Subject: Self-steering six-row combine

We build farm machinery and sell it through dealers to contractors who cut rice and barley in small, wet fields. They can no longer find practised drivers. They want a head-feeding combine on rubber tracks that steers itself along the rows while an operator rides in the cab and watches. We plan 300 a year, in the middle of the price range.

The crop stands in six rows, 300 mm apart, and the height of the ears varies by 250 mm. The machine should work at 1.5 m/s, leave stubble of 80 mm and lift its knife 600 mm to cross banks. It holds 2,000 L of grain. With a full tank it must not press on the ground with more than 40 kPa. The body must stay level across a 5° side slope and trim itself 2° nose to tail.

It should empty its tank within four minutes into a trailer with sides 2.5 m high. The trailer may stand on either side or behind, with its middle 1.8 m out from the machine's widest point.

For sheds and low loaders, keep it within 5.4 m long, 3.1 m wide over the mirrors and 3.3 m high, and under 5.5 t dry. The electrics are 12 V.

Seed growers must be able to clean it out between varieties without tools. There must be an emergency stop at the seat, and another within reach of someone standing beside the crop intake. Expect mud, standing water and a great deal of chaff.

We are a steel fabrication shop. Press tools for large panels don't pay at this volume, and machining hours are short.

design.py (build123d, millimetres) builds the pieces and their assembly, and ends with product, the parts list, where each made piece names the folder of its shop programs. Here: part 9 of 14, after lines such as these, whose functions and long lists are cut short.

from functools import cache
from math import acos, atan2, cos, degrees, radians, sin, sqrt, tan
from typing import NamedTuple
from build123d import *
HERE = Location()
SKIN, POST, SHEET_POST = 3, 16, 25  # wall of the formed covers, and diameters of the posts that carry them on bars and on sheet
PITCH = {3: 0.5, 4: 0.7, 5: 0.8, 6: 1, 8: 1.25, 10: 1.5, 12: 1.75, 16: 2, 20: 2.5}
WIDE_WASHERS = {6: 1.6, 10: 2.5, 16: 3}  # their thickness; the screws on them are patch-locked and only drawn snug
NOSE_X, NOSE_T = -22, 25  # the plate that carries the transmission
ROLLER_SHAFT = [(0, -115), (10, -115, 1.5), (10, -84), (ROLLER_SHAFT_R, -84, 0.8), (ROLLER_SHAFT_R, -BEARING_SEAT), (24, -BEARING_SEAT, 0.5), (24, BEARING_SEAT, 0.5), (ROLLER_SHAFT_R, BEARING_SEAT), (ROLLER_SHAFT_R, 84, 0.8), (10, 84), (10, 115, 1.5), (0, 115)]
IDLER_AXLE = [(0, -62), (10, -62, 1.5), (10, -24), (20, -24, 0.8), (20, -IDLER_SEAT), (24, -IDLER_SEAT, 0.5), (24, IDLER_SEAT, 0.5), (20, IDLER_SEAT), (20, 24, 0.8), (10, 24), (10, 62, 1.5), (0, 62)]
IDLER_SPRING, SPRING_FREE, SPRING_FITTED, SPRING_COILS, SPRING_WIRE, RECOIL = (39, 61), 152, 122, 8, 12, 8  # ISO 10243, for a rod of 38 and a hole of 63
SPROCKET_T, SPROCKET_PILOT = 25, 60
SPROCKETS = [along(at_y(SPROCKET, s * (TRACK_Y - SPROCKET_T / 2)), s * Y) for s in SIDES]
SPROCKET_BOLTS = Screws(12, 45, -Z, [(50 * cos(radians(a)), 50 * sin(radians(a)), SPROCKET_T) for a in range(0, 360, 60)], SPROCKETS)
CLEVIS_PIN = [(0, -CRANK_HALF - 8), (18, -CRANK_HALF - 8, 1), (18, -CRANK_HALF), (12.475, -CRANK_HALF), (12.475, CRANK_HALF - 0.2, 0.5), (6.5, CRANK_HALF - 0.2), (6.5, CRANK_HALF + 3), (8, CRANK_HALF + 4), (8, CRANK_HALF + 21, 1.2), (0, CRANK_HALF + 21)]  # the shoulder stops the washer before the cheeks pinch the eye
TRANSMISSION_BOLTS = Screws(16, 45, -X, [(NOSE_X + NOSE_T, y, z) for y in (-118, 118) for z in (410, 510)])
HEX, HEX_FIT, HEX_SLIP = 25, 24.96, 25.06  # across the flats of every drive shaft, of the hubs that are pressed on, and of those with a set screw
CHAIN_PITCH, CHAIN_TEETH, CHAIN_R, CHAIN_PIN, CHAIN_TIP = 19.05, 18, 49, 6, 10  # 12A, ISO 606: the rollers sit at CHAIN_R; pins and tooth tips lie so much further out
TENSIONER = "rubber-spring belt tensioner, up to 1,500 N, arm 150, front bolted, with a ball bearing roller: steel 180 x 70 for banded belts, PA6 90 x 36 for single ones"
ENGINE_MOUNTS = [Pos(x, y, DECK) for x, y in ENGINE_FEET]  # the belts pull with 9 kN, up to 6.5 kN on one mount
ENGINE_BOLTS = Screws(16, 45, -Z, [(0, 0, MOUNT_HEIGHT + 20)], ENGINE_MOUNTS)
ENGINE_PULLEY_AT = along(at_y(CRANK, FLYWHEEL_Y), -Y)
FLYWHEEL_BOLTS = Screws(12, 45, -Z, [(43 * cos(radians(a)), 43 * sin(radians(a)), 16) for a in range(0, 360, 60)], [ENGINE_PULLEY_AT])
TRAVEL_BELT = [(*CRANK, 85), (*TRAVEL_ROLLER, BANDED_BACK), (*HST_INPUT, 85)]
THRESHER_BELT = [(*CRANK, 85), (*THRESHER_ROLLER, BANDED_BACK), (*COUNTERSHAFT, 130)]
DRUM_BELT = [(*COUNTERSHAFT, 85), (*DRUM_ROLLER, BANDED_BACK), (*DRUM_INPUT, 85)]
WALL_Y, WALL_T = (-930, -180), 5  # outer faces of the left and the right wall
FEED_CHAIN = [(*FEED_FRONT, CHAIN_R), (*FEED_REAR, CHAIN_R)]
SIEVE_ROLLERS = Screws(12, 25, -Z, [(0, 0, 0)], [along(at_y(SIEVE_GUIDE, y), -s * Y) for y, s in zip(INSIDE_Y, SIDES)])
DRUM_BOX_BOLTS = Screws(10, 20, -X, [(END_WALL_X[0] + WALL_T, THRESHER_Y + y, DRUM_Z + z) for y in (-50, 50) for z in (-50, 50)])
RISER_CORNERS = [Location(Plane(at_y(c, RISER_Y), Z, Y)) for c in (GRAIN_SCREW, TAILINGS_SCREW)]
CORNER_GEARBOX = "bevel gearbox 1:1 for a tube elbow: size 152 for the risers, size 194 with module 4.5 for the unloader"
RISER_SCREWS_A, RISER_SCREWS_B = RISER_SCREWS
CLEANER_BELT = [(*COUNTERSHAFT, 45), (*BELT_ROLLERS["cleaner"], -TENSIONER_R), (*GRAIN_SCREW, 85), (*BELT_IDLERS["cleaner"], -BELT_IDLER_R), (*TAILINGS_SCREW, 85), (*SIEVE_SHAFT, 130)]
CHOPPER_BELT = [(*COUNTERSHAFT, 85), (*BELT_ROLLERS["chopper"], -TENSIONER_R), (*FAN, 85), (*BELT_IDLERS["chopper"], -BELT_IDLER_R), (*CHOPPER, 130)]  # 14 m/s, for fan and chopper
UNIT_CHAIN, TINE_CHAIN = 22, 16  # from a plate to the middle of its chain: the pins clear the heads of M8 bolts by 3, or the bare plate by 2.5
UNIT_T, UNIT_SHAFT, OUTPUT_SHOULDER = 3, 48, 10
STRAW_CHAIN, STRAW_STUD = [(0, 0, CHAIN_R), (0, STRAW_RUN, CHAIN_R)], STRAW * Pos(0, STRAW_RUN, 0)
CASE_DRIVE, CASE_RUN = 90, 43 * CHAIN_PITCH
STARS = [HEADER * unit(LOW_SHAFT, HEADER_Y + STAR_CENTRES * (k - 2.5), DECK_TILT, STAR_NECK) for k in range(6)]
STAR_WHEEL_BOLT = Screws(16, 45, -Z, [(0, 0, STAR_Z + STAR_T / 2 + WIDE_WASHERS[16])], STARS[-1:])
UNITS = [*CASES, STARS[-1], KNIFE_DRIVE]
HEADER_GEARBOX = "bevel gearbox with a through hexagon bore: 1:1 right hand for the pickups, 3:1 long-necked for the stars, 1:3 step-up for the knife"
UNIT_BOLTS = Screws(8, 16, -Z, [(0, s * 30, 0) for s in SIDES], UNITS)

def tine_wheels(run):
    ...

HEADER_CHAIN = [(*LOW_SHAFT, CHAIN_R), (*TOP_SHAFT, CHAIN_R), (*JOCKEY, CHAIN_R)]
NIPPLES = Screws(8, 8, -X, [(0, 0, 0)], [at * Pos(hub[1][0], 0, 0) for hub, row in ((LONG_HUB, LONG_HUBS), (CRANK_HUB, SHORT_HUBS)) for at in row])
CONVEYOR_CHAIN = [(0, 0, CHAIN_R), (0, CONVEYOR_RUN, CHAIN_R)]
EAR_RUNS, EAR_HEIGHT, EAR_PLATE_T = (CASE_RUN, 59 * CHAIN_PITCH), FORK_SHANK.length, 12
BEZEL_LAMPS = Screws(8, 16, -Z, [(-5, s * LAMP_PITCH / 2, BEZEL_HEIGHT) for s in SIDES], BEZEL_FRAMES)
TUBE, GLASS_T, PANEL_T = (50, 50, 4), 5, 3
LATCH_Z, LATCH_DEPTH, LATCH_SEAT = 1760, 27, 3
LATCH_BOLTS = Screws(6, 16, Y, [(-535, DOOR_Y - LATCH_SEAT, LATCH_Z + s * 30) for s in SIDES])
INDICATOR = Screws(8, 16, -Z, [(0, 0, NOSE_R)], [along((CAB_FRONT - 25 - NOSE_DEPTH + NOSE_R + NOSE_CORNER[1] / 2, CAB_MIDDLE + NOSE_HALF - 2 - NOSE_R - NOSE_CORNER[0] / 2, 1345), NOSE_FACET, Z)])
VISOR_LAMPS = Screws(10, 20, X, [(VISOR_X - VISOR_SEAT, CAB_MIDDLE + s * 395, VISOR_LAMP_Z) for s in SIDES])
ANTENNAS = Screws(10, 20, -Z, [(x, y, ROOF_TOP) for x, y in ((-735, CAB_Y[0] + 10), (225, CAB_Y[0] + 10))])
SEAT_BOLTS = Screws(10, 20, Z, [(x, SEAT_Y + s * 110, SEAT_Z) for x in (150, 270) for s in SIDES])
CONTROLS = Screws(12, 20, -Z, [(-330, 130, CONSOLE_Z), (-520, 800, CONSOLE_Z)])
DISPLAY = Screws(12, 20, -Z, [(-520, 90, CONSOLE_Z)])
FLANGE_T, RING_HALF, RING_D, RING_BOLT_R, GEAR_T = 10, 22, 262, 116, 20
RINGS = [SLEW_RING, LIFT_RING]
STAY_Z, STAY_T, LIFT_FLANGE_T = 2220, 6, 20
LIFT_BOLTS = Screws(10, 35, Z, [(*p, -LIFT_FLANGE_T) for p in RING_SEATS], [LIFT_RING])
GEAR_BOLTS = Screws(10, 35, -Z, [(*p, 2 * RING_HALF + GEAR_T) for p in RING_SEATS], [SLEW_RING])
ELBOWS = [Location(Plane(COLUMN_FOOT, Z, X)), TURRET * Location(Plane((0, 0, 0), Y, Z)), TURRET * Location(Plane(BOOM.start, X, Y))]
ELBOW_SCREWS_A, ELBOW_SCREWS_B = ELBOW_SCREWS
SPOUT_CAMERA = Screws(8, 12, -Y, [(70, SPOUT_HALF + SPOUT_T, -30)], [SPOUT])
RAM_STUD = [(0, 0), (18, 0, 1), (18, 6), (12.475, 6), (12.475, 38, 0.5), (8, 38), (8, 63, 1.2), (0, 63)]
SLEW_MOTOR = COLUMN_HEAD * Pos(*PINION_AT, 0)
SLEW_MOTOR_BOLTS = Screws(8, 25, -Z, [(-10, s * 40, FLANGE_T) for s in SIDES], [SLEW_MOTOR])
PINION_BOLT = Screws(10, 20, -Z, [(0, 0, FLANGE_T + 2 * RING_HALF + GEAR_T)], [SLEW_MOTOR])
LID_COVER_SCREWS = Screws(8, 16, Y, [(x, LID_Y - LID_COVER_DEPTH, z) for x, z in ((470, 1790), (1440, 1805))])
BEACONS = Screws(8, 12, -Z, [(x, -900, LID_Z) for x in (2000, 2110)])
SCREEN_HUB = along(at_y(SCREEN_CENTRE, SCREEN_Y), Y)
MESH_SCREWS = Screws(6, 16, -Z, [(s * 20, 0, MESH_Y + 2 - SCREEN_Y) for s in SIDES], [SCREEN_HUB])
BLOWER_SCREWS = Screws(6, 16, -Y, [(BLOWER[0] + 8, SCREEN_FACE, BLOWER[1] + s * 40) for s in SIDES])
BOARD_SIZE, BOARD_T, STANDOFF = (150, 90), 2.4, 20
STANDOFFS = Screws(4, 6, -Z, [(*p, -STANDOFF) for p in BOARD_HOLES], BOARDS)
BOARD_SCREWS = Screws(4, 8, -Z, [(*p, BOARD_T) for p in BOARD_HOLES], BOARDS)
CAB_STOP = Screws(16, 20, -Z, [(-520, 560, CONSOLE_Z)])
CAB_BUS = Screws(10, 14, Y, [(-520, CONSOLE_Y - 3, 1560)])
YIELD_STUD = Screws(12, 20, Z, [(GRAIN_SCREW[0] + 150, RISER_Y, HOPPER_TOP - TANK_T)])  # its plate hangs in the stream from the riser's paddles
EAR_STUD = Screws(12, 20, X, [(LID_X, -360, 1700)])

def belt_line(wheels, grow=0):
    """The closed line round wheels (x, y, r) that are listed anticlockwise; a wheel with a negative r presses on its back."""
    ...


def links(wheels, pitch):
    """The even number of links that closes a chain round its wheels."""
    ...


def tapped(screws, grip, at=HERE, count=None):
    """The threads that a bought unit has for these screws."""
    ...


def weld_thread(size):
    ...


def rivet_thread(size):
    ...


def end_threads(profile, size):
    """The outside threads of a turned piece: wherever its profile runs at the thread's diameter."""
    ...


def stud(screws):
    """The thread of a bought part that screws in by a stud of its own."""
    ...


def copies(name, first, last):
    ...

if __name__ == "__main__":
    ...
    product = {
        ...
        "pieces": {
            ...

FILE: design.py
            "Cross member": {"folder": "cross_member", "material": "structural steel S355", "finish": "#34383b paint"},
            "Left rail": {"folder": "left_rail", "material": "structural steel S355", "finish": "#34383b paint"},
            "Right rail": {"folder": "right_rail", "material": "structural steel S355", "finish": "#34383b paint"},
            "Nose plate": {"folder": "nose_plate", "material": "structural steel S355", "finish": "#34383b paint"},
            "Crank hanger": {"folder": "crank_hanger", "material": "structural steel S355", "finish": "#34383b paint"},
            "Front crank shaft": {"folder": "front_crank_shaft", "material": "structural steel S355", "finish": "#34383b paint"},
            "Crank shaft": {"folder": "crank_shaft", "material": "structural steel S355", "finish": "#34383b paint"},
            "Ram lug": {"folder": "ram_lug", "material": "structural steel S355", "finish": "#34383b paint"},
            "Ram gusset": {"folder": "ram_gusset", "material": "structural steel S355", "finish": "#34383b paint"},
            "Front crank plate": {"folder": "front_crank_plate", "material": "structural steel S355", "finish": "#34383b paint"},
            "Crank web": {"folder": "crank_web", "material": "structural steel S355", "finish": "#34383b paint"},
            "Rear crank plate": {"folder": "rear_crank_plate", "material": "wear steel 450 HB", "finish": "#1d1e20 paint"},
            "Crank hub": {"folder": "crank_hub", "material": "structural steel S355", "finish": "#34383b paint"},
            "Long hub": {"folder": "long_hub", "material": "structural steel S355", "finish": "#34383b paint"},
            "Long bush": {"folder": "long_bush", "material": "phosphor bronze", "finish": "bronze"},
            "Crank bush": {"folder": "crank_bush", "material": "phosphor bronze", "finish": "bronze"},
            "Track beam": {"folder": "track_beam", "material": "structural steel S355", "finish": "#17181a paint"},
            "Roller plate": {"folder": "roller_plate", "material": "structural steel S355", "finish": "#17181a paint"},
            "Roller boss": {"folder": "roller_boss", "material": "structural steel S355", "finish": "#17181a paint"},
            "Beam strap": {"folder": "beam_strap", "material": "structural steel S355", "finish": "#17181a paint"},
            "Front stub": {"folder": "front_stub", "material": "structural steel S355", "finish": "#17181a paint"},
            "Track stub": {"folder": "track_stub", "material": "alloy steel 42CrMo4", "finish": "#17181a paint"},
            "Tension lug": {"folder": "tension_lug", "material": "structural steel S355", "finish": "#17181a paint"},
            "Flat lug": {"folder": "flat_lug", "material": "structural steel S355", "finish": "#34383b paint"},
            "Weld nut M10": {"bought": "flanged weld nut M10, ISO 21670", "grams": 17, "finish": "steel", "material": "mild steel S235", "threads": weld_thread(10)},
            "Track guide": {"folder": "track_guide", "material": "structural steel S355", "finish": "#17181a paint"},
            "Roller shaft": {"folder": "roller_shaft", "material": "steel C45", "finish": "blackened steel", "threads": end_threads(ROLLER_SHAFT, 20)},
            "Bearing outer ring": {"bought": "sealed ball bearing 6208-2RS, 40 x 80 x 18", "finish": "steel", "material": "steel", "grams": 225},
            "Bearing inner ring": {"bought": "sealed ball bearing 6208-2RS, 40 x 80 x 18", "finish": "steel", "material": "steel", "grams": 145},
            "Mud seal": {"bought": "triple-lip mud seal 50 x 80 x 8, steel cased", "finish": "blackened steel", "material": "steel", "grams": 50},
            "Dust seal 50": {"bought": "steel-cased pin dust seal 50 x 60 x 4", "finish": "blackened steel", "material": "steel", "grams": 8},
            "Dust seal 90": {"bought": "steel-cased pin dust seal 90 x 100 x 4", "finish": "blackened steel", "material": "steel", "grams": 15},
            "Grease nipple": {"bought": "grease nipple DIN 71412 A M8", "finish": "zinc steel", "material": "steel", "grams": 4, "threads": stud(NIPPLES)},
            "Road wheel": {"folder": "road_wheel", "material": "ductile iron", "finish": "#1d1e20 paint"},
            "Flange nut M20": {"bought": "flanged lock nut M20, ISO 7043", "finish": "zinc steel", "material": "steel", "grams": 95, "threads": weld_thread(20)},
            "Fork shank": {"folder": "fork_shank", "material": "structural steel S355", "finish": "#17181a paint"},
            "Fork cheek": {"folder": "fork_cheek", "material": "structural steel S355", "finish": "#17181a paint"},
            "Idler": {"folder": "idler", "material": "ductile iron", "finish": "#1d1e20 paint"},
            "Idler axle": {"folder": "idler_axle", "material": "alloy steel 42CrMo4", "finish": "blackened steel", "threads": end_threads(IDLER_AXLE, 20)},
            "Idler spacer": {"folder": "idler_spacer", "material": "mild steel S235", "finish": "zinc steel"},
            "Spring guide": {"folder": "spring_guide", "material": "steel C45", "finish": "blackened steel"},
            "Idler spring": {"bought": f"compression die spring ISO 10243, extra heavy, hole 63, free length {SPRING_FREE}, 458 N/mm", "grams": 1400, "material": "spring steel", "finish": "dark grey paint"},
            "Large keeper": {"folder": "large_keeper", "material": "mild steel S235", "finish": "zinc steel"},
            "Levelling ram barrel": {"bought": "hydraulic cylinder 80/40 x 110, 20 MPa, with check valves and stroke sensor", "grams": 7500, "finish": "black paint"},
            "Lift ram rod": {"bought": "hydraulic cylinder 80/40 x 110, 20 MPa, with check valves and stroke sensor", "grams": 3200, "finish": "chrome"},
            "Pitch ram rod": {"bought": "hydraulic cylinder 80/40 x 110, 20 MPa, with check valves and stroke sensor", "grams": 9500, "finish": "chrome"},
            "Clevis pin": {"folder": "clevis_pin", "material": "alloy steel 42CrMo4", "finish": "blackened steel", "threads": end_threads(CLEVIS_PIN, 16)},
            "Thin nut M16": {"bought": "thin lock nut M16, DIN 985", "finish": "zinc steel", "material": "steel", "grams": 30, "threads": weld_thread(16)},
            "Wide washer M16": {"bought": "wide washer M16, ISO 7093", "finish": "blackened steel", "material": "steel", "grams": 40},
            "Transmission": {"bought": "hydrostatic transmission 75 kW: piston pump, two-range motor, 20:1 gearbox, steering clutches and brake", "grams": 235000, "finish": "dark grey paint", "threads": tapped(TRANSMISSION_BOLTS, NOSE_T, HERE)},
            "Drive axle": {"bought": "hydrostatic transmission 75 kW: piston pump, two-range motor, 20:1 gearbox, steering clutches and brake", "grams": 14000, "finish": "steel", "threads": tapped(SPROCKET_BOLTS, SPROCKET_T, SPROCKETS[0], 6)},
            "Pump shaft": {"bought": "hydrostatic transmission 75 kW: piston pump, two-range motor, 20:1 gearbox, steering clutches and brake", "grams": 900, "finish": "steel"},
            "Sprocket": {"folder": "sprocket", "material": "wear steel 450 HB", "finish": "#1d1e20 paint"},
            "Rubber track": {"bought": "rubber track 550 x 90 x 53 with steel cords and cores", "grams": 200000, "finish": "black rubber", "material": "rubber"},
            "Engine bearer": {"folder": "engine_bearer", "material": "structural steel S355", "finish": "#34383b paint"},
            "Room post": {"folder": "room_post", "material": "structural steel S355", "finish": "#34383b paint"},
            "Room rail": {"folder": "room_rail", "material": "structural steel S355", "finish": "#34383b paint"},
            "Tensioner plate": {"folder": "tensioner_plate", "material": "structural steel S355", "finish": "#34383b paint"},
            "Engine mount": {"bought": "flanged captive engine mount M16, 250 kg, 8 kN of thrust and lift", "finish": "zinc steel", "material": "steel", "grams": 650, "threads": tapped(ENGINE_BOLTS, 20, ENGINE_MOUNTS[0], 1)},
            "Engine": {"bought": "diesel motor, 4 cylinders, 3.8 L, common rail, 105 kW at 2400 rpm, with starter and 12 V 130 A alternator", "grams": 372000, "finish": "#2b2d30 paint"},
            "Flywheel": {"bought": "diesel motor, 4 cylinders, 3.8 L, common rail, 105 kW at 2400 rpm, with starter and 12 V 130 A alternator", "grams": 62000, "finish": "steel", "threads": tapped(FLYWHEEL_BOLTS, 16, ENGINE_PULLEY_AT)},
            "Engine fan": {"bought": "diesel motor, 4 cylinders, 3.8 L, common rail, 105 kW at 2400 rpm, with starter and 12 V 130 A alternator", "grams": 3500, "finish": "black plastic"},
            "Fan belt": {"bought": "stretch-fit V belt 17 x 850", "grams": 180, "finish": "black rubber", "material": "rubber CR"},
            "Engine pulley": {"folder": "engine_pulley", "material": "cast iron", "finish": "#2a2c2e paint"},
            "Pump pulley": {"folder": "pump_pulley", "material": "cast iron", "finish": "#2a2c2e paint"},
            "Tensioner": {"bought": TENSIONER, "finish": "#2a2c2e paint", "material": "steel", "grams": 2200},
            "Tensioner roller": {"bought": TENSIONER, "finish": "black plastic", "material": "PA6", "grams": 500},
            "Belt roller": {"bought": TENSIONER, "finish": "zinc steel", "material": "steel", "grams": 2300},
            "Belt arm pad": {"folder": "belt_arm_pad", "material": "mild steel S235", "finish": "#34383b paint"},
            "Travel belt": {"bought": f"banded cogged V belt 4/15J x {belt_line(TRAVEL_BELT).length:.0f}", "grams": 1900, "finish": "black rubber", "material": "rubber CR"},
            "Cooler pack": {"bought": "radiator, charge-air and oil cooler pack with shroud, with foam collar", "grams": 55600, "finish": "black paint", "material": "aluminium"},
            "Engine room lid": {"folder": "engine_room_lid", "material": "mild steel S235", "finish": "#34383b paint"},
            "Air cleaner": {"bought": "dry air cleaner 240 x 420 with band clamp, with hump hose and clip", "grams": 6800, "finish": "black plastic", "material": "PP"},
            "Exhaust filter": {"bought": "diesel particulate filter and silencer 240 x 480, with inlet bellows, band clamp and elbow tail pipe", "grams": 38500, "finish": "stainless steel"},
            "Intake stack": {"folder": "intake_stack", "material": "mild steel S235", "finish": "#141517 paint"},
            "Stack stay": {"folder": "stack_stay", "material": "mild steel S235", "finish": "#141517 paint"},
            "Precleaner": {"bought": "cyclone precleaner 330 with band clamp for a 102 pipe", "grams": 2600, "finish": "black plastic", "material": "PP"},
            "Right wall": {"folder": "right_wall", "material": "mild steel S235", "finish": "#34383b paint"},
            "Front wall": {"folder": "front_wall", "material": "mild steel S235", "finish": "#34383b paint"},
            "Rear wall": {"folder": "rear_wall", "material": "mild steel S235", "finish": "#34383b paint"},
            "Tie bar": {"folder": "tie_bar", "material": "mild steel S235", "finish": "#34383b paint"},
            "Leaf seat": {"folder": "leaf_seat", "material": "mild steel S235", "finish": "#34383b paint"},
            "Shield post": {"folder": "shield_post", "material": "mild steel S235", "finish": "#34383b paint"},
            "Cam follower": {"bought": "sealed cam follower 32 x 16 on an M12 stud", "grams": 110, "finish": "steel", "threads": stud(SIEVE_ROLLERS)},
            "Lock nut M12": {"bought": "ISO7040 M12"},
            "Shedder": {"folder": "shedder", "material": "mild steel S235", "finish": "#34383b paint"},
            "Chopper hood": {"folder": "chopper_hood", "material": "mild steel S235", "finish": "#34383b paint"},
            "Screw trough": {"folder": "screw_trough", "material": "mild steel S235", "finish": "#34383b paint"},
            "Trough door": {"folder": "trough_door", "material": "mild steel S235", "finish": "#34383b paint"},
            "Concave": {"folder": "concave", "material": "mild steel S235", "finish": "#34383b paint"},
            "Riser foot": {"folder": "riser_foot", "material": "mild steel S235", "finish": "#34383b paint"},
            "Door lug": {"folder": "door_lug", "material": "mild steel S235", "finish": "#34383b paint"},
            "Grain riser": {"folder": "grain_riser", "material": "mild steel S235", "finish": "#e2290f paint"},
            "Tailings riser": {"folder": "tailings_riser", "material": "mild steel S235", "finish": "#34383b paint"},
            "Return floor": {"folder": "return_floor", "material": "mild steel S235", "finish": "#34383b paint"},
            "Return chute": {"folder": "return_chute", "material": "mild steel S235", "finish": "#34383b paint"},
            "Return spout": {"folder": "return_spout", "material": "mild steel S235", "finish": "#34383b paint"},
            "Cradle post": {"folder": "cradle_post", "material": "mild steel S235", "finish": "#34383b paint"},
            "Cradle": {"folder": "cradle", "material": "mild steel S235", "finish": "#34383b paint"},
            "Tube plug": {"bought": "ribbed plug for a 30 tube", "grams": 6, "finish": "black plastic", "material": "LDPE"},
            "Riser gearbox": {"bought": CORNER_GEARBOX, "grams": 1500, "finish": "dark grey paint", "threads": tapped(RISER_SCREWS_A, 2, RISER_CORNERS[0], 1) + tapped(RISER_SCREWS_B, 2, RISER_CORNERS[0], 1)},
            "Riser gearbox socket": {"bought": CORNER_GEARBOX, "grams": 300, "finish": "steel"},
            "Cross core": {"folder": "cross_core", "material": "mild steel S235", "finish": "#34383b paint"},
            "Cross flighting": {"bought": "right-hand sectional screw flight 135 x 105 x 3, two turns", "finish": "steel", "material": "mild steel S235", "grams": 680},
            "Long stub": {"folder": "long_stub", "material": "mild steel S235", "finish": "#34383b paint"},
            "Tank core": {"folder": "tank_core", "material": "mild steel S235", "finish": "#34383b paint"},
            "Return hood": {"folder": "return_hood", "material": "mild steel S235", "finish": "#34383b paint"},
            "Cross shaft": {"folder": "cross_shaft", "material": "mild steel S235", "finish": "#34383b paint"},
            "Fan spider": {"folder": "fan_spider", "material": "mild steel S235", "finish": "#34383b paint"},
            "Fan blade": {"folder": "fan_blade", "material": "mild steel S235", "finish": "#34383b paint"},
            "Fan scroll": {"folder": "fan_scroll", "material": "mild steel S235", "finish": "#34383b paint"},
            "Sieve side": {"folder": "sieve_side", "material": "wear steel 450 HB", "finish": "#1d1e20 paint"},
            "Sieve strap": {"folder": "sieve_strap", "material": "mild steel S235", "finish": "#34383b paint"},
            "Sieve bearing outer ring": {"bought": "sealed ball bearing 61814-2RS, 70 x 90 x 10", "finish": "steel", "material": "steel", "grams": 84},
            "Sieve bearing inner ring": {"bought": "sealed ball bearing 61814-2RS, 70 x 90 x 10", "finish": "steel", "material": "steel", "grams": 56},
            "Grain pan": {"folder": "grain_pan", "material": "mild steel S235", "finish": "#34383b paint"},
            "Chaffer": {"folder": "chaffer", "material": "mild steel S235", "finish": "#34383b paint"},
            "Louvre": {"folder": "louvre", "material": "mild steel S235", "finish": "#34383b paint"},
            "Louvre link": {"folder": "louvre_link", "material": "mild steel S235", "finish": "#34383b paint"},
            "Grain screen": {"folder": "grain_screen", "material": "mild steel S235", "finish": "#34383b paint"},
            "Eccentric": {"folder": "eccentric", "material": "steel C45", "finish": "blackened steel"},
            "Chopper spacer": {"folder": "chopper_spacer", "material": "mild steel S235", "finish": "#34383b paint"},
            "Chopper disc": {"folder": "chopper_disc", "material": "steel C45", "finish": "blackened steel"},
            "Chopper comb": {"folder": "chopper_comb", "material": "structural steel S355", "finish": "#34383b paint"},
            "Countershaft": {"folder": "countershaft", "material": "alloy steel 42CrMo4", "finish": "blackened steel"},
            "Bearing plate": {"folder": "bearing_plate", "material": "structural steel S355", "finish": "#34383b paint"},
            "Drum shell": {"folder": "drum_shell", "material": "mild steel S235", "finish": "#34383b paint"},
            "Drum cone": {"folder": "drum_cone", "material": "steel DC01", "finish": "#34383b paint"},
            "Drum end": {"folder": "drum_end", "material": "mild steel S235", "finish": "#34383b paint"},
            "Tooth bar": {"folder": "tooth_bar", "material": "alloy steel 42CrMo4", "finish": "#34383b paint"},
            "Drum tooth": {"folder": "drum_tooth", "material": "alloy steel 42CrMo4", "finish": "#34383b paint"},
            "Drum gearbox": {"bought": "bevel gearbox 3.1:1, 45 kW", "grams": 19000, "finish": "dark grey paint", "threads": tapped(DRUM_BOX_BOLTS, WALL_T, HERE)},
            "Drum gearbox input": {"bought": "bevel gearbox 3.1:1, 45 kW", "grams": 4000, "finish": "steel"},
            "Drum gearbox output": {"bought": "bevel gearbox 3.1:1, 45 kW", "grams": 500, "finish": "steel"},
            "Drum shaft": {"folder": "drum_shaft", "material": "alloy steel 42CrMo4", "finish": "blackened steel"},
            "Drum hub": {"folder": "drum_hub", "material": "structural steel S355", "finish": "#34383b paint"},
            "Left wall": {"folder": "left_wall", "material": "mild steel S235", "finish": "#34383b paint"},
            "Side post": {"folder": "side_post", "material": "mild steel S235", "finish": "#141517 paint"},
            "Chain guide": {"folder": "chain_guide", "material": "structural steel S355", "finish": "#34383b paint"},
            "Rail keel": {"folder": "rail_keel", "material": "structural steel S355", "finish": "#34383b paint"},
            "Ear table": {"folder": "ear_table", "material": "mild steel S235", "finish": "#34383b paint"},
            "Feed post": {"folder": "feed_post", "material": "mild steel S235", "finish": "#34383b paint"},
            "Feed slide": {"folder": "feed_slide", "material": "structural steel S355", "finish": "#34383b paint"},
            "Roller stud": {"bought": "chain idler roller 98 x 12 on a sealed ball bearing, with tapped hub M10 and a cap of 88", "finish": "zinc steel", "material": "steel", "grams": 400, "threads": [{"male": False, "d": 10, "pitch": PITCH[10], "from": [0, 0, 0], "to": [0, 0, UNIT_CHAIN + TINE_CHAIN]}]},
            "Flange bearing": {"bought": "two-bolt flange ball bearing, 25 hexagon bore, sealed", "grams": 520, "finish": "dark grey paint", "material": "cast iron"},
            "Flange bearing ring": {"bought": "two-bolt flange ball bearing, 25 hexagon bore, sealed", "grams": 240, "finish": "steel"},
            "Work motor": {"bought": "orbital hydraulic motor 100 cc, 17.5 MPa, hollow hexagon shaft", "grams": 5200, "finish": "black paint"},
            "Work motor shaft": {"bought": "orbital hydraulic motor 100 cc, 17.5 MPa, hollow hexagon shaft", "grams": 450, "finish": "steel"},
            "Chain sprocket": {"bought": "sprocket 12A, 18 teeth, hardened, 25 hexagon bore with set screw", "grams": 650, "finish": "zinc steel", "material": "steel C45"},
            "Depth post": {"folder": "depth_post", "material": "structural steel S355", "finish": "#34383b paint"},
            "Straw plate": {"folder": "straw_plate", "material": "mild steel S235", "finish": "#34383b paint"},
            "Straw stay": {"folder": "straw_stay", "material": "structural steel S355", "finish": "#34383b paint"},
            "Straw rod": {"folder": "straw_rod", "material": "structural steel S355", "finish": "#34383b paint"},
            "Chain roller": {"bought": "chain idler roller 98 x 12 on a sealed ball bearing, with tapped hub M10 and a cap of 88", "finish": "zinc steel", "material": "steel", "grams": 520},
            "Feed chain": {"bought": f"conveyor roller chain 212A, {links(FEED_CHAIN, 2 * CHAIN_PITCH)} links, with toothed side plates", "grams": 7800, "finish": "blackened steel"},
            "Small pulley": {"folder": "small_pulley", "material": "cast iron", "finish": "#2a2c2e paint"},
            "Middle pulley": {"folder": "middle_pulley", "material": "cast iron", "finish": "#2a2c2e paint"},
            "Sieve pulley": {"folder": "sieve_pulley", "material": "cast iron", "finish": "#2a2c2e paint"},
            "Wide pulley": {"folder": "wide_pulley", "material": "cast iron", "finish": "#2a2c2e paint"},
            "Clutch pulley": {"bought": "electromagnetic clutch pulley 260 x 3/15J, 12 V 6 A, 300 N m, 25 hexagon bore", "grams": 11000, "finish": "dark grey paint"},
            "Clutch coil": {"bought": "electromagnetic clutch pulley 260 x 3/15J, 12 V 6 A, 300 N m, 25 hexagon bore", "grams": 4000, "finish": "zinc steel"},
            "Idler post": {"folder": "idler_post", "material": "mild steel S235", "finish": "#34383b paint"},
            "Belt idler hub": {"bought": "flat idler pulley 80 x 32 on a sealed ball bearing, 10 bore", "finish": "zinc steel", "material": "steel", "grams": 50},
            "Belt idler": {"bought": "flat idler pulley 80 x 32 on a sealed ball bearing, 10 bore", "finish": "zinc steel", "material": "steel", "grams": 220},
            "Bolt M10x35": {"bought": "ISO4017 M10x35"},
            "Leaf spring": {"folder": "leaf_spring", "material": "spring steel", "finish": "blackened steel"},
            "Pressure rail": {"folder": "pressure_rail", "material": "mild steel S235", "finish": "#34383b paint"},
            "Cleaner belt": {"bought": f"cogged aramid V belt BX 17 x {belt_line(CLEANER_BELT).length:.0f}", "grams": 750, "finish": "black rubber", "material": "rubber CR"},
            "Chopper belt": {"bought": f"cogged aramid V belt BX 17 x {belt_line(CHOPPER_BELT).length:.0f}", "grams": 800, "finish": "black rubber", "material": "rubber CR"},
            "Drum belt": {"bought": f"banded cogged V belt 3/15J x {belt_line(DRUM_BELT).length:.0f}", "grams": 1050, "finish": "black rubber", "material": "rubber CR"},
            "Thresher belt": {"bought": f"banded cogged V belt 3/15J x {belt_line(THRESHER_BELT).length:.0f}", "grams": 950, "finish": "black rubber", "material": "rubber CR"},
            "Lid": {"folder": "lid", "material": "mild steel S235", "finish": "#e2290f paint"},
            "Lid baffle": {"folder": "lid_baffle", "material": "mild steel S235", "finish": "#e2290f paint"},
            "Rubber lip": {"folder": "rubber_lip", "material": "rubber EPDM", "finish": "black rubber"},
            "Lid hinge": {"bought": "ratchet locking hinge 120, holds 150 N m", "finish": "zinc steel", "material": "steel", "grams": 750},
            "Lid hinge leaf": {"bought": "ratchet locking hinge 120, holds 150 N m", "finish": "zinc steel", "material": "steel", "grams": 750},
            "Lid handle": {"folder": "lid_handle", "material": "mild steel S235", "finish": "#34383b paint"},
            "Header post": {"folder": "header_post", "material": "structural steel S355", "finish": "#34383b paint"},
            "Ram ear": {"folder": "ram_ear", "material": "structural steel S355", "finish": "#34383b paint"},
            "Toe beam": {"folder": "toe_beam", "material": "mild steel S235", "finish": "#34383b paint"},
            "Spine": {"folder": "spine", "material": "mild steel S235", "finish": "#34383b paint"},
            "Pivot tube": {"folder": "pivot_tube", "material": "mild steel S235", "finish": "#34383b paint"},
            "Left header side": {"folder": "left_header_side", "material": "mild steel S235", "finish": "#34383b paint"},
            "Right header side": {"folder": "right_header_side", "material": "mild steel S235", "finish": "#34383b paint"},
            "Divider arm": {"folder": "divider_arm", "material": "structural steel S355", "finish": "#34383b paint"},
            "Divider shoe": {"folder": "divider_shoe", "material": "mild steel S235", "finish": "#34383b paint"},
            "Ledger": {"folder": "ledger", "material": "wear steel 450 HB", "finish": "#1d1e20 paint"},
            "Top beam": {"folder": "top_beam", "material": "mild steel S235", "finish": "#34383b paint"},
            "Case back": {"folder": "case_back", "material": "mild steel S235", "finish": "#141517 paint"},
            "Tine guide": {"folder": "tine_guide", "material": "mild steel S235", "finish": "#141517 paint"},
            "Case post": {"folder": "case_post", "material": "mild steel S235", "finish": "#141517 paint"},
            "Screen post": {"folder": "screen_post", "material": "mild steel S235", "finish": "#34383b paint"},
            "Conveyor deck": {"folder": "conveyor_deck", "material": "mild steel S235", "finish": "#34383b paint"},

            "Deck bracket": {"folder": "deck_bracket", "material": "mild steel S235", "finish": "#34383b paint"},
            "Deck stay": {"folder": "deck_stay", "material": "mild steel S235", "finish": "#34383b paint"},
            "Ear stay": {"folder": "ear_stay", "material": "mild steel S235", "finish": "#34383b paint"},
            "Wire socket": {"folder": "wire_socket", "material": "mild steel S235", "finish": "#34383b paint"},
            "Depth neck": {"folder": "depth_neck", "material": "structural steel S355", "finish": "#34383b paint"},
            "Ear plate": {"folder": "ear_plate", "material": "mild steel S235", "finish": "#34383b paint"},
            "Cross ear plate": {"folder": "cross_ear_plate", "material": "mild steel S235", "finish": "#34383b paint"},
            "Knife bracket": {"folder": "knife_bracket", "material": "mild steel S235", "finish": "#34383b paint"},
            "Lamp rail": {"folder": "lamp_rail", "material": "mild steel S235", "finish": "#141517 paint"},
            "Left mirror arm": {"folder": "left_mirror_arm", "material": "mild steel S235", "finish": "#141517 paint"},
            "Rail socket": {"folder": "rail_socket", "material": "mild steel S235", "finish": "#34383b paint"},
            "Guide rail": {"folder": "guide_rail", "material": "alloy steel 42CrMo4", "finish": "#34383b paint"},
            "Rail stay": {"folder": "rail_stay", "material": "mild steel S235", "finish": "#34383b paint"},
            "Bolt M10x20": {"bought": "ISO4017 M10x20"},
            "Set screw M8x12": {"bought": "ISO4026 M8x12"},
            "Header gearbox": {"bought": HEADER_GEARBOX, "finish": "aluminium", "material": "steel", "grams": 2300, "threads": tapped(UNIT_BOLTS, UNIT_T, UNITS[0], 2)},
            "Header gearbox sleeve": {"bought": HEADER_GEARBOX, "finish": "steel", "material": "steel", "grams": 700, "threads": [{"male": False, "d": 8, "pitch": PITCH[8], "from": [0, HEX / 2, 54], "to": [0, 22, 54]}]},
            "Header gearbox output": {"bought": HEADER_GEARBOX, "finish": "steel", "material": "steel", "grams": 400},
            "Star gearbox": {"bought": HEADER_GEARBOX, "finish": "aluminium", "material": "steel", "grams": 3300, "threads": tapped(UNIT_BOLTS, UNIT_T, UNITS[0], 2)},
            "Star gearbox output": {"bought": HEADER_GEARBOX, "finish": "steel", "material": "steel", "grams": 1500, "threads": tapped(STAR_WHEEL_BOLT, WIDE_WASHERS[16], STARS[-1])},
            "Knife gearbox": {"bought": HEADER_GEARBOX, "finish": "aluminium", "material": "steel", "grams": 2300, "threads": tapped(UNIT_BOLTS, UNIT_T, UNITS[0], 2)},
            "Bolt M8x25": {"bought": "ISO4017 M8x25"},
            "Top shaft": {"folder": "top_shaft", "material": "steel C45", "finish": "blackened steel"},
            "Header chain": {"bought": f"roller chain 12A, {links(HEADER_CHAIN, CHAIN_PITCH)} links", "grams": 3100, "finish": "blackened steel"},
            "Pickup chain": {"bought": f"roller chain 12A, {links(tine_wheels(CASE_RUN), CHAIN_PITCH)} links, with extended pins", "grams": 2900, "finish": "blackened steel"},
            "Cross ear chain": {"bought": f"roller chain 12A, {links(tine_wheels(EAR_RUNS[1]), CHAIN_PITCH)} links, with extended pins", "grams": 4000, "finish": "blackened steel"},
            "Tine": {"folder": "tine", "material": "PA6", "finish": "#ecece4 plastic"},
            "Push nut": {"bought": "push-on retaining washer for a 6 pin", "grams": 1, "finish": "blackened steel", "material": "spring steel"},
            "Conveyor chain": {"bought": f"conveyor roller chain 212A, {links(CONVEYOR_CHAIN, 2 * CHAIN_PITCH)} links, with toothed plates", "grams": 4200, "finish": "blackened steel"},
            "Star wheel": {"folder": "star_wheel", "material": "acetal (POM)", "finish": "black plastic"},
            "Bolt M16x45": {"bought": "ISO4017 M16x45"},
            "Star post": {"folder": "star_post", "material": "structural steel S355", "finish": "#34383b paint"},
            "Star bush": {"folder": "star_bush", "material": "free-cutting steel 11SMnPb30", "finish": "zinc steel"},
            "Bolt M12x45": {"bought": "ISO4017 M12x45"},
            "Pinch post": {"folder": "pinch_post", "material": "structural steel S355", "finish": "#34383b paint"},
            "Pinch leaf": {"folder": "pinch_leaf", "material": "spring steel", "finish": "blackened steel"},
            "Pinch shoe": {"folder": "pinch_shoe", "material": "mild steel S235", "finish": "#34383b paint"},
            "Bolt M8x16": {"bought": "ISO4017 M8x16"},
            "Depth base": {"folder": "depth_base", "material": "structural steel S355", "finish": "#34383b paint"},
            "Depth pin": {"folder": "depth_pin", "material": "structural steel S355", "finish": "#34383b paint"},
            "Depth lever": {"folder": "depth_lever", "material": "structural steel S355", "finish": "#34383b paint"},
            "Pinch hoop": {"folder": "pinch_hoop", "material": "structural steel S355", "finish": "#34383b paint"},
            "Butt guide": {"folder": "butt_guide", "material": "structural steel S355", "finish": "#34383b paint"},
            "Corner rod": {"folder": "corner_rod", "material": "spring steel", "finish": "blackened steel"},
            "Stripper": {"folder": "stripper", "material": "structural steel S355", "finish": "#34383b paint"},
            "Depth rod": {"folder": "depth_rod", "material": "structural steel S355", "finish": "#34383b paint"},
            "Cross rod": {"folder": "cross_rod", "material": "structural steel S355", "finish": "#34383b paint"},
            "Ram stud": {"folder": "ram_stud", "material": "structural steel S355", "finish": "#efeee6 paint", "threads": end_threads(RAM_STUD, 16)},
            "Depth actuator": {"bought": "electric linear actuator 12 V 6 A, 2000 N, stroke 50, 15 mm/s, self-locking, with potentiometer", "finish": "aluminium", "material": "steel", "grams": 2000},
            "Depth actuator rod": {"bought": "electric linear actuator 12 V 6 A, 2000 N, stroke 50, 15 mm/s, self-locking, with potentiometer", "finish": "aluminium", "material": "steel", "grams": 700},
            "Knife": {"folder": "knife", "material": "steel C45", "finish": "blackened steel"},
            "Knife guide": {"folder": "knife_guide", "material": "phosphor bronze", "finish": "bronze"},
            "Knife crank": {"folder": "knife_crank", "material": "steel C45", "finish": "blackened steel"},
            "Knife yoke": {"folder": "knife_yoke", "material": "wear steel 450 HB", "finish": "#1d1e20 paint"},
            "Pickup cover": {"folder": "pickup_cover", "material": "mild steel S235", "finish": "#efeee6 paint"},
            "Mirrored pickup cover": {"folder": "mirrored_pickup_cover", "material": "mild steel S235", "finish": "#efeee6 paint"},
            "Stalk rail": {"folder": "stalk_rail", "material": "mild steel S235", "finish": "#141517 paint"},
            "Outer divider": {"folder": "outer_divider", "material": "HDPE", "finish": "#efeee6 plastic"},
            "Inner divider": {"folder": "inner_divider", "material": "HDPE", "finish": "#efeee6 plastic"},
            "Ground feeler": {"bought": "ground feeler: sealed 12 V CAN angle sensor with a sprung stainless finger and end stops", "grams": 290, "finish": "blackened steel"},
            "Left cheek": {"folder": "left_cheek", "material": "ASA", "finish": "#f4531f plastic"},
            "Right cheek": {"folder": "right_cheek", "material": "ASA", "finish": "#f4531f plastic"},
            "Lamp bezel": {"folder": "lamp_bezel", "material": "ASA", "finish": "#33373d plastic"},
            "Headlamp": {"bought": "LED lamp 12 V 9 W, round 56, on a stud", "grams": 90, "finish": "#e9edf0 plastic", "material": "PC", "threads": stud(BEZEL_LAMPS)},
            "Header hood": {"folder": "header_hood", "material": "ASA", "finish": "#33373d plastic"},
            "Mirror": {"bought": "rear-view mirror 190 x 310 with clamp for a 16 arm", "grams": 1100, "finish": "black plastic", "material": "PP"},
            "Header pin": {"folder": "header_pin", "material": "steel C45", "finish": "zinc steel"},
            "Header ram barrel": {"bought": "hydraulic cylinder 70/35 x 240, 17.5 MPa, with lowering valve", "grams": 7800, "finish": "black paint"},
            "Header ram rod": {"bought": "hydraulic cylinder 70/35 x 240, 17.5 MPa, with lowering valve", "grams": 3900, "finish": "chrome"},
            "Rubber mount": {"bought": "centre-bonded rubber mount 60 x 30", "grams": 160, "finish": "black rubber", "material": "rubber NR"},
            "Cab beam": {"folder": "cab_beam", "material": "mild steel S235", "finish": "#141517 paint"},
            "Low pillar": {"folder": "low_pillar", "material": "mild steel S235", "finish": "#141517 paint"},
            "Front pillar": {"folder": "front_pillar", "material": "mild steel S235", "finish": "#141517 paint"},
            "Heel bar": {"folder": "heel_bar", "material": "mild steel S235", "finish": "#141517 paint"},
            "Door post": {"folder": "door_post", "material": "mild steel S235", "finish": "#141517 paint"},
            "Seat rail": {"folder": "seat_rail", "material": "mild steel S235", "finish": "#141517 paint"},
            "Roof rail": {"folder": "roof_rail", "material": "mild steel S235", "finish": "#141517 paint"},
            "Cab floor": {"folder": "cab_floor", "material": "mild steel S235", "finish": "#141517 paint"},
            "Cab wall": {"folder": "cab_wall", "material": "mild steel S235", "finish": "#141517 paint"},
            "Console": {"folder": "console", "material": "mild steel S235", "finish": "#34383b paint"},
            "Dashboard": {"folder": "dashboard", "material": "mild steel S235", "finish": "#34383b paint"},
            "Hand rail": {"folder": "hand_rail", "material": "mild steel S235", "finish": "#141517 paint"},
            "Right mirror arm": {"folder": "right_mirror_arm", "material": "mild steel S235", "finish": "#141517 paint"},
            "Pin": {"bought": "ISO2338 8x50"},
            "Visor bracket": {"folder": "visor_bracket", "material": "mild steel S235", "finish": "#141517 paint"},
            "Seat": {"bought": "suspension seat with belt", "grams": 24000, "finish": "#26272a plastic", "material": "foam", "threads": tapped(SEAT_BOLTS, PANEL_T, HERE)},
            "Joystick": {"bought": "CAN joystick 12 V with grip buttons, on a stud", "grams": 700, "finish": "black plastic", "material": "PA6", "threads": stud(CONTROLS)},
            "Display": {"bought": "10 inch touch display 12 V with guidance computer and modem, on a stalk", "grams": 1900, "finish": "black plastic", "material": "PC", "threads": stud(DISPLAY)},
            "Windscreen": {"bought": "toughened glass pane 1070 x 900 x 5", "grams": 12200, "finish": "clear", "material": "glass"},
            "Left pane": {"bought": "toughened glass pane 960 x 810 x 5", "grams": 8900, "finish": "clear", "material": "glass"},
            "Back pane": {"bought": "toughened glass pane 1090 x 620 x 5", "grams": 8400, "finish": "clear", "material": "glass"},
            "Quarter pane": {"bought": "toughened glass pane 120 x 540 x 5", "grams": 800, "finish": "clear", "material": "glass"},
            "Door frame": {"folder": "door_frame", "material": "mild steel S235", "finish": "#141517 paint"},
            "Door stile": {"folder": "door_stile", "material": "mild steel S235", "finish": "#141517 paint"},
            "Lower door hoop": {"folder": "lower_door_hoop", "material": "mild steel S235", "finish": "#141517 paint"},
            "Lower door pane": {"bought": "toughened glass pane 720 x 900 x 5, with two holes", "grams": 6500, "finish": "clear", "material": "glass"},
            "Upper door pane": {"bought": "toughened glass pane 870 x 620 x 5", "grams": 6300, "finish": "clear", "material": "glass"},
            "Screw M6x16": {"bought": "ISO7380 M6x16"},
            "Door handle": {"bought": "outside door handle with lock", "grams": 600, "finish": "black plastic", "material": "PA6", "threads": tapped(LATCH_BOLTS, LATCH_SEAT + GLASS_T, HERE)},
            "Door latch": {"bought": "slam latch with inside release, for a 12 striker", "grams": 450, "finish": "black paint"},
            "Door hinge": {"bought": "torque hinge 90 x 70, 30 N m, with a stop at 90 degrees", "grams": 320, "finish": "black paint", "material": "steel"},
            "Door hinge leaf": {"bought": "torque hinge 90 x 70, 30 N m, with a stop at 90 degrees", "grams": 220, "finish": "black paint", "material": "steel"},
            "Cab nose": {"folder": "cab_nose", "material": "ASA", "finish": "#33373d plastic"},
            "Indicator": {"bought": "flat amber LED lamp 12 V 3 W, 120 x 52, on a stud", "grams": 80, "finish": "#ff9410 plastic", "material": "PC", "threads": stud(INDICATOR)},
            "Roof": {"folder": "roof", "material": "ASA", "finish": "#e2290f plastic"},
            "Antenna": {"bought": "RTK satellite receiver 12 V 3 W with antenna and CAN, on a stud", "grams": 950, "finish": "#26272a plastic", "material": "PC", "threads": stud(ANTENNAS)},
            "Visor": {"folder": "visor", "material": "ASA", "finish": "#131416 plastic"},
            "Work lamp": {"bought": "LED work lamp 12 V 18 W, 150 x 60, on a stud", "grams": 260, "finish": "#e9edf0 plastic", "material": "PC", "threads": stud(VISOR_LAMPS)},
            "Cab skirt": {"folder": "cab_skirt", "material": "structural steel S355", "finish": "#17181a paint"},
            "Cab step": {"folder": "cab_step", "material": "structural steel S355", "finish": "#17181a paint"},
            "Tail member": {"folder": "tail_member", "material": "structural steel S355", "finish": "#34383b paint"},
            "Tank front": {"folder": "tank_front", "material": "mild steel S235", "finish": "#e2290f paint"},
            "Tank back": {"folder": "tank_back", "material": "mild steel S235", "finish": "#e2290f paint"},
            "Tank trough": {"folder": "tank_trough", "material": "mild steel S235", "finish": "#e2290f paint"},
            "Tank left": {"folder": "tank_left", "material": "mild steel S235", "finish": "#e2290f paint"},
            "Front hopper": {"folder": "front_hopper", "material": "mild steel S235", "finish": "#e2290f paint"},
            "Front hopper end": {"folder": "front_hopper_end", "material": "mild steel S235", "finish": "#e2290f paint"},
            "Rear hopper": {"folder": "rear_hopper", "material": "mild steel S235", "finish": "#e2290f paint"},
            "Hatch plate": {"folder": "hatch_plate", "material": "mild steel S235", "finish": "#e2290f paint"},
            "Rear hopper end": {"folder": "rear_hopper_end", "material": "mild steel S235", "finish": "#e2290f paint"},
            "Tank flighting": {"bought": "left-hand screw flighting 170 x 105 x 3", "grams": 8000, "finish": "steel", "material": "mild steel S235"},
            "Short stub": {"folder": "short_stub", "material": "steel C45", "finish": "blackened steel"},
            "Straw chain": {"bought": f"conveyor roller chain 212A, {links(STRAW_CHAIN, 2 * CHAIN_PITCH)} links, with toothed plates", "finish": "blackened steel", "material": "steel", "grams": 2000},
            "Lock nut M8": {"bought": "ISO7040 M8"},
            "Tube flange": {"folder": "tube_flange", "material": "mild steel S235", "finish": "#efeee6 paint"},
            "Outlet": {"folder": "outlet", "material": "mild steel S235", "finish": "#efeee6 paint"},
            "Column": {"folder": "column", "material": "mild steel S235", "finish": "#efeee6 paint"},
            "Column stay": {"folder": "column_stay", "material": "mild steel S235", "finish": "#efeee6 paint"},
            "Column head": {"folder": "column_head", "material": "mild steel S235", "finish": "#efeee6 paint"},
            "Elbow gearbox": {"bought": CORNER_GEARBOX, "grams": 3400, "finish": "dark grey paint", "threads": tapped(ELBOW_SCREWS_A, 2, ELBOWS[0], 1) + tapped(ELBOW_SCREWS_B, 2, ELBOWS[0], 1)},
            "Boom flighting": {"bought": "left-hand sectional screw flight 170 x 150 x 3, one turn", "finish": "steel", "material": "mild steel S235", "grams": 560},
            "Slewing ring": {"bought": "sealed ball slewing ring 190 x 262 x 44", "grams": 3600, "finish": "blackened steel", "threads": tapped(LIFT_BOLTS, LIFT_FLANGE_T, RINGS[1])},
            "Slewing ring top": {"bought": "sealed ball slewing ring 190 x 262 x 44", "grams": 3600, "finish": "blackened steel", "threads": tapped(GEAR_BOLTS, GEAR_T, RINGS[0])},
            "Ring gear": {"folder": "ring_gear", "material": "mild steel S235", "finish": "#efeee6 paint"},
            "Neck": {"folder": "neck", "material": "mild steel S235", "finish": "#efeee6 paint"},
            "Lift flange": {"folder": "lift_flange", "material": "structural steel S355", "finish": "#efeee6 paint"},
            "Slew motor": {"bought": "worm gear motor 12 V 300 W, 8 rpm, 200 N m, self-locking, with potentiometer", "grams": 9500, "finish": "black paint", "threads": tapped(SLEW_MOTOR_BOLTS, FLANGE_T, SLEW_MOTOR)},
            "Slew motor shaft": {"bought": "worm gear motor 12 V 300 W, 8 rpm, 200 N m, self-locking, with potentiometer", "grams": 900, "finish": "steel", "threads": tapped(PINION_BOLT, 0, SLEW_MOTOR)},
            "Slew pinion": {"folder": "slew_pinion", "material": "steel C45", "finish": "zinc steel"},
            "Pinion guard": {"folder": "pinion_guard", "material": "mild steel S235", "finish": "#efeee6 paint"},
            "Boom": {"folder": "boom", "material": "mild steel S235", "finish": "#efeee6 paint"},
            "Boom arm": {"folder": "boom_arm", "material": "mild steel S235", "finish": "#efeee6 paint"},
            "Boom collar": {"folder": "boom_collar", "material": "mild steel S235", "finish": "#efeee6 paint"},
            "Spout back": {"folder": "spout_back", "material": "mild steel S235", "finish": "#efeee6 paint"},
            "Spout": {"folder": "spout", "material": "mild steel S235", "finish": "#efeee6 paint"},
            "Boom core": {"folder": "boom_core", "material": "mild steel S235", "finish": "#34383b paint"},
            "Screw hanger": {"folder": "screw_hanger", "material": "acetal (POM)", "finish": "black plastic"},
            "Spout lid": {"folder": "spout_lid", "material": "mild steel S235", "finish": "#efeee6 paint"},
            "Curtain": {"folder": "curtain", "material": "PC", "finish": "clear"},
            "Camera": {"bought": "camera 12 V with lamp, 80 x 70, on a stud", "grams": 300, "finish": "black plastic", "material": "PC", "threads": stud(SPOUT_CAMERA)},
            "Boom ram barrel": {"bought": "hydraulic cylinder 50/25 x 150, 17.5 MPa, with lowering valve and stroke sensor", "grams": 3900, "finish": "black paint"},
            "Boom ram rod": {"bought": "hydraulic cylinder 50/25 x 150, 17.5 MPa, with lowering valve and stroke sensor", "grams": 2100, "finish": "chrome"},
            "Shield": {"folder": "shield", "material": "mild steel S235", "finish": "#141517 paint"},
            "Front cover": {"folder": "front_cover", "material": "ASA", "finish": "#f4531f plastic"},
            "Rear cover": {"folder": "rear_cover", "material": "ASA", "finish": "#f4531f plastic"},
            "Front low cover": {"folder": "front_low_cover", "material": "ASA", "finish": "#33373d plastic"},
            "Middle low cover": {"folder": "middle_low_cover", "material": "ASA", "finish": "#33373d plastic"},
            "Rear low cover": {"folder": "rear_low_cover", "material": "ASA", "finish": "#33373d plastic"},
            "Fairing": {"folder": "fairing", "material": "ASA", "finish": "#33373d plastic"},
            "Tail cover": {"folder": "tail_cover", "material": "ASA", "finish": "#33373d plastic"},
            "Lid cover": {"folder": "lid_cover", "material": "ASA", "finish": "#f4531f plastic"},
            "Lid catch": {"bought": "wing knob 70 on a stud", "grams": 50, "finish": "black plastic", "material": "PA6", "threads": stud(LID_COVER_SCREWS)},
            "Beacon": {"bought": "amber LED beacon 12 V 6 W, round 70, on a stud", "grams": 260, "finish": "#ff9410 plastic", "material": "PC", "threads": stud(BEACONS)},
            "Screen door": {"folder": "screen_door", "material": "ASA", "finish": "#e2290f plastic"},
            "Screen baffle": {"folder": "screen_baffle", "material": "mild steel S235", "finish": "#1c1d1f paint"},
            "Screen motor": {"bought": "flat gear motor 12 V 20 W, 30 rpm, 4 N m, with flange hub", "finish": "#2a2c2e paint", "material": "steel", "grams": 700},
            "Screen motor hub": {"bought": "flat gear motor 12 V 20 W, 30 rpm, 4 N m, with flange hub", "finish": "aluminium", "material": "steel", "grams": 150, "threads": tapped(MESH_SCREWS, 2, SCREEN_HUB)},
            "Chaff blower": {"bought": "radial blower 12 V 40 W with an open wheel", "finish": "black plastic", "material": "PA6", "grams": 400, "threads": tapped(BLOWER_SCREWS, SKIN)},
            "Weld nut M6": {"bought": "flanged weld nut M6, ISO 21670", "grams": 4, "finish": "steel", "material": "mild steel S235", "threads": weld_thread(6)},
            "Screen mesh": {"bought": "perforated steel sheet 720 round, 2 mm holes", "grams": 3200, "finish": "#33373d paint"},
            "Screen arm": {"folder": "screen_arm", "material": "ASA", "finish": "#e2290f plastic"},
            "Upper screen": {"folder": "upper_screen", "material": "ASA", "finish": "#e2290f plastic"},
            "Upper mesh": {"bought": "perforated steel sheet 520 x 400, 2 mm holes", "grams": 1300, "finish": "#33373d paint"},
            "Tank cover": {"folder": "tank_cover", "material": "ASA", "finish": "#efeee6 plastic"},
            "Tank skirt": {"folder": "tank_skirt", "material": "mild steel S235", "finish": "#141517 paint"},
            "Tank tray": {"folder": "tank_tray", "material": "structural steel S355", "finish": "#34383b paint"},
            "Equipment tray": {"folder": "equipment_tray", "material": "structural steel S355", "finish": "#34383b paint"},
            "Cab ceiling": {"folder": "cab_ceiling", "material": "mild steel S235", "finish": "#34383b paint"},
            "Lead seal": {"bought": "gel-lined slit grommet for a 30 hole, IP65", "finish": "black rubber", "material": "rubber EPDM", "grams": 9},
            "Air conditioner": {"bought": "cab evaporator and heater unit 12 V 20 A", "grams": 11000, "finish": "#26272a plastic", "material": "PP"},
            "Fluid tank": {"folder": "fluid_tank", "material": "HDPE", "finish": "#1a1a1a plastic"},
            "Tank strap": {"folder": "tank_strap", "material": "mild steel S235", "finish": "zinc steel"},
            "Level sender": {"bought": "push-in level sender 12 V with grommet and breather valve", "grams": 160, "finish": "black plastic", "material": "PA6"},
            "Filler cap": {"bought": "snap-in filler neck 40 with cap and hose spigot", "grams": 160, "finish": "black plastic", "material": "PA6"},
            "Tank fitting": {"bought": "push-in hose fitting 40 with grommet", "grams": 70, "finish": "black plastic", "material": "PA6"},
            "Battery": {"bought": "lead-acid battery 12 V 100 Ah", "grams": 24000, "finish": "black plastic", "material": "PP"},
            "Valve block": {"bought": "hydraulic valve block, 9 sections, 90 L/min, with relief valve, return filter and 16 pilot solenoids 12 V 0.5 A", "grams": 36000, "finish": "dark grey paint"},
            "Controller": {"bought": "mobile controller 12 V with two CAN buses and a 60 A H bridge", "grams": 900, "finish": "aluminium"},
            "Fuse box": {"bought": "fuse and relay box 12 V 200 A with stop relay", "grams": 800, "finish": "black plastic", "material": "PA6"},
            "Inclinometer": {"bought": "two-axis CAN inclinometer 12 V, for two screws", "finish": "aluminium", "material": "aluminium 6061-T6", "grams": 150},
            "Standoff": {"bought": "hexagon standoff M4 x 20, male and female", "grams": 6, "finish": "brass", "threads": stud(STANDOFFS) + tapped(BOARD_SCREWS, BOARD_T, STANDOFFS.places[0], 1)},
            "Valve driver board": {"folder": "valve_driver_board", "material": "FR4", "finish": "green"},
            "Board cover": {"folder": "board_cover", "material": "ASA", "finish": "#131416 plastic"},
            "Box gasket": {"bought": "self-adhesive closed-cell EPDM foam strip 16 x 3, 1 m", "finish": "black rubber", "material": "foam", "grams": 8},
            "Stop button": {"bought": "emergency stop button 40, two break contacts, 12 V 10 A", "grams": 60, "finish": "red plastic", "material": "PA6", "threads": stud(CAB_STOP)},
            "Distribution block": {"bought": "sealed distribution block 12 V 50 A, six fused ways and CAN splice, on a stud", "grams": 140, "finish": "black plastic", "material": "PA6", "threads": stud(CAB_BUS)},
            "Yield sensor": {"bought": "grain impact sensor 12 V with CAN, on a stud, with tank full switch", "grams": 500, "finish": "stainless steel", "threads": stud(YIELD_STUD)},
            "Ear sensor": {"bought": "ear position sensor 12 V with two sprung feelers, on a stud", "finish": "black plastic", "material": "PA6", "grams": 250, "threads": stud(EAR_STUD)},
            "Bolt M20x150": {"bought": "ISO4017 M20x150"},
            "Rivet nut M12": {"bought": "flush blind rivet nut M12 x 28, grip 5 to 8", "grams": 17, "finish": "zinc steel", "material": "steel", "threads": rivet_thread(12)},
            "Rivet nut M8": {"bought": "flush blind rivet nut M8 x 20, grip 3 to 6", "grams": 5, "finish": "zinc steel", "material": "steel", "threads": rivet_thread(8)},
            "Weld nut M8": {"bought": "flanged weld nut M8, ISO 21670", "grams": 9, "finish": "steel", "material": "mild steel S235", "threads": weld_thread(8)},
            "Wide washer M6": {"bought": "wide washer M6, ISO 7093", "grams": 3, "finish": "blackened steel", "material": "steel"},
            "Bolt M12x110": {"bought": "ISO4017 M12x110"},
            "Wide washer M10": {"bought": "wide washer M10, ISO 7093", "grams": 12, "finish": "blackened steel", "material": "steel"},
            "Screw M4x8": {"bought": "ISO7380 M4x8"},
        },
        "bodies": {
            "chassis": ["Main rail-1"],
            "left front crank": [*copies("Front crank plate", 1, 2), *copies("Crank web", 1, 2), *copies("Long hub", 1, 2), *copies("Long bush", 1, 2), "Clevis pin-1", "Thin nut M16-1", "Wide washer M16-1", *copies("Dust seal 90", 1, 4), *copies("Grease nipple", 1, 2)],
            "right front crank": [*copies("Front crank plate", 3, 4), *copies("Crank web", 3, 4), *copies("Long hub", 3, 4), *copies("Long bush", 3, 4), "Clevis pin-5", "Thin nut M16-5", "Wide washer M16-5", *copies("Dust seal 90", 5, 8), *copies("Grease nipple", 3, 4)],
            "left rear crank": [*copies("Rear crank plate", 1, 2), "Crank hub-1", "Crank bush-1", *copies("Clevis pin", 2, 3), *copies("Thin nut M16", 2, 3), *copies("Wide washer M16", 2, 3), *copies("Dust seal 50", 1, 2), "Grease nipple-5"],
            "right rear crank": [*copies("Rear crank plate", 3, 4), "Crank hub-2", "Crank bush-2", *copies("Clevis pin", 6, 7), *copies("Thin nut M16", 6, 7), *copies("Wide washer M16", 6, 7), *copies("Dust seal 50", 3, 4), "Grease nipple-6"],
            "left track frame": ["Track beam-1", *copies("Roller plate", 1, 2), *copies("Roller boss", 1, 9), *copies("Beam strap", 1, 2), "Front stub-1", "Track stub-1", "Tension lug-1", "Track guide-1", *copies("Bearing outer ring", 1, 18), *copies("Mud seal", 1, 18), "Flange nut M20-41", "Large keeper-3", "Large keeper-7", "Rubber track-1", "Bolt M20x150-1", "Bolt M16x45-5", "Bolt M16x45-9", "Spring guide-1", "Idler spring-1"],
            "right track frame": ["Track beam-2", *copies("Roller plate", 3, 4), *copies("Roller boss", 10, 18), *copies("Beam strap", 3, 4), "Front stub-2", "Track stub-2", "Tension lug-2", "Track guide-2", *copies("Bearing outer ring", 19, 36), *copies("Mud seal", 19, 36), "Flange nut M20-42", "Large keeper-4", "Large keeper-8", "Rubber track-2", "Bolt M20x150-2", "Bolt M16x45-6", "Bolt M16x45-10", "Spring guide-2", "Idler spring-2"],
            "left roller 1": ["Roller shaft-1", *copies("Bearing inner ring", 1, 2), *copies("Road wheel", 1, 2), *copies("Flange nut M20", 1, 2)],
            "left roller 2": ["Roller shaft-2", *copies("Bearing inner ring", 3, 4), *copies("Road wheel", 3, 4), *copies("Flange nut M20", 3, 4)],
            "left roller 3": ["Roller shaft-3", *copies("Bearing inner ring", 5, 6), *copies("Road wheel", 5, 6), *copies("Flange nut M20", 5, 6)],
            "left roller 4": ["Roller shaft-4", *copies("Bearing inner ring", 7, 8), *copies("Road wheel", 7, 8), *copies("Flange nut M20", 7, 8)],
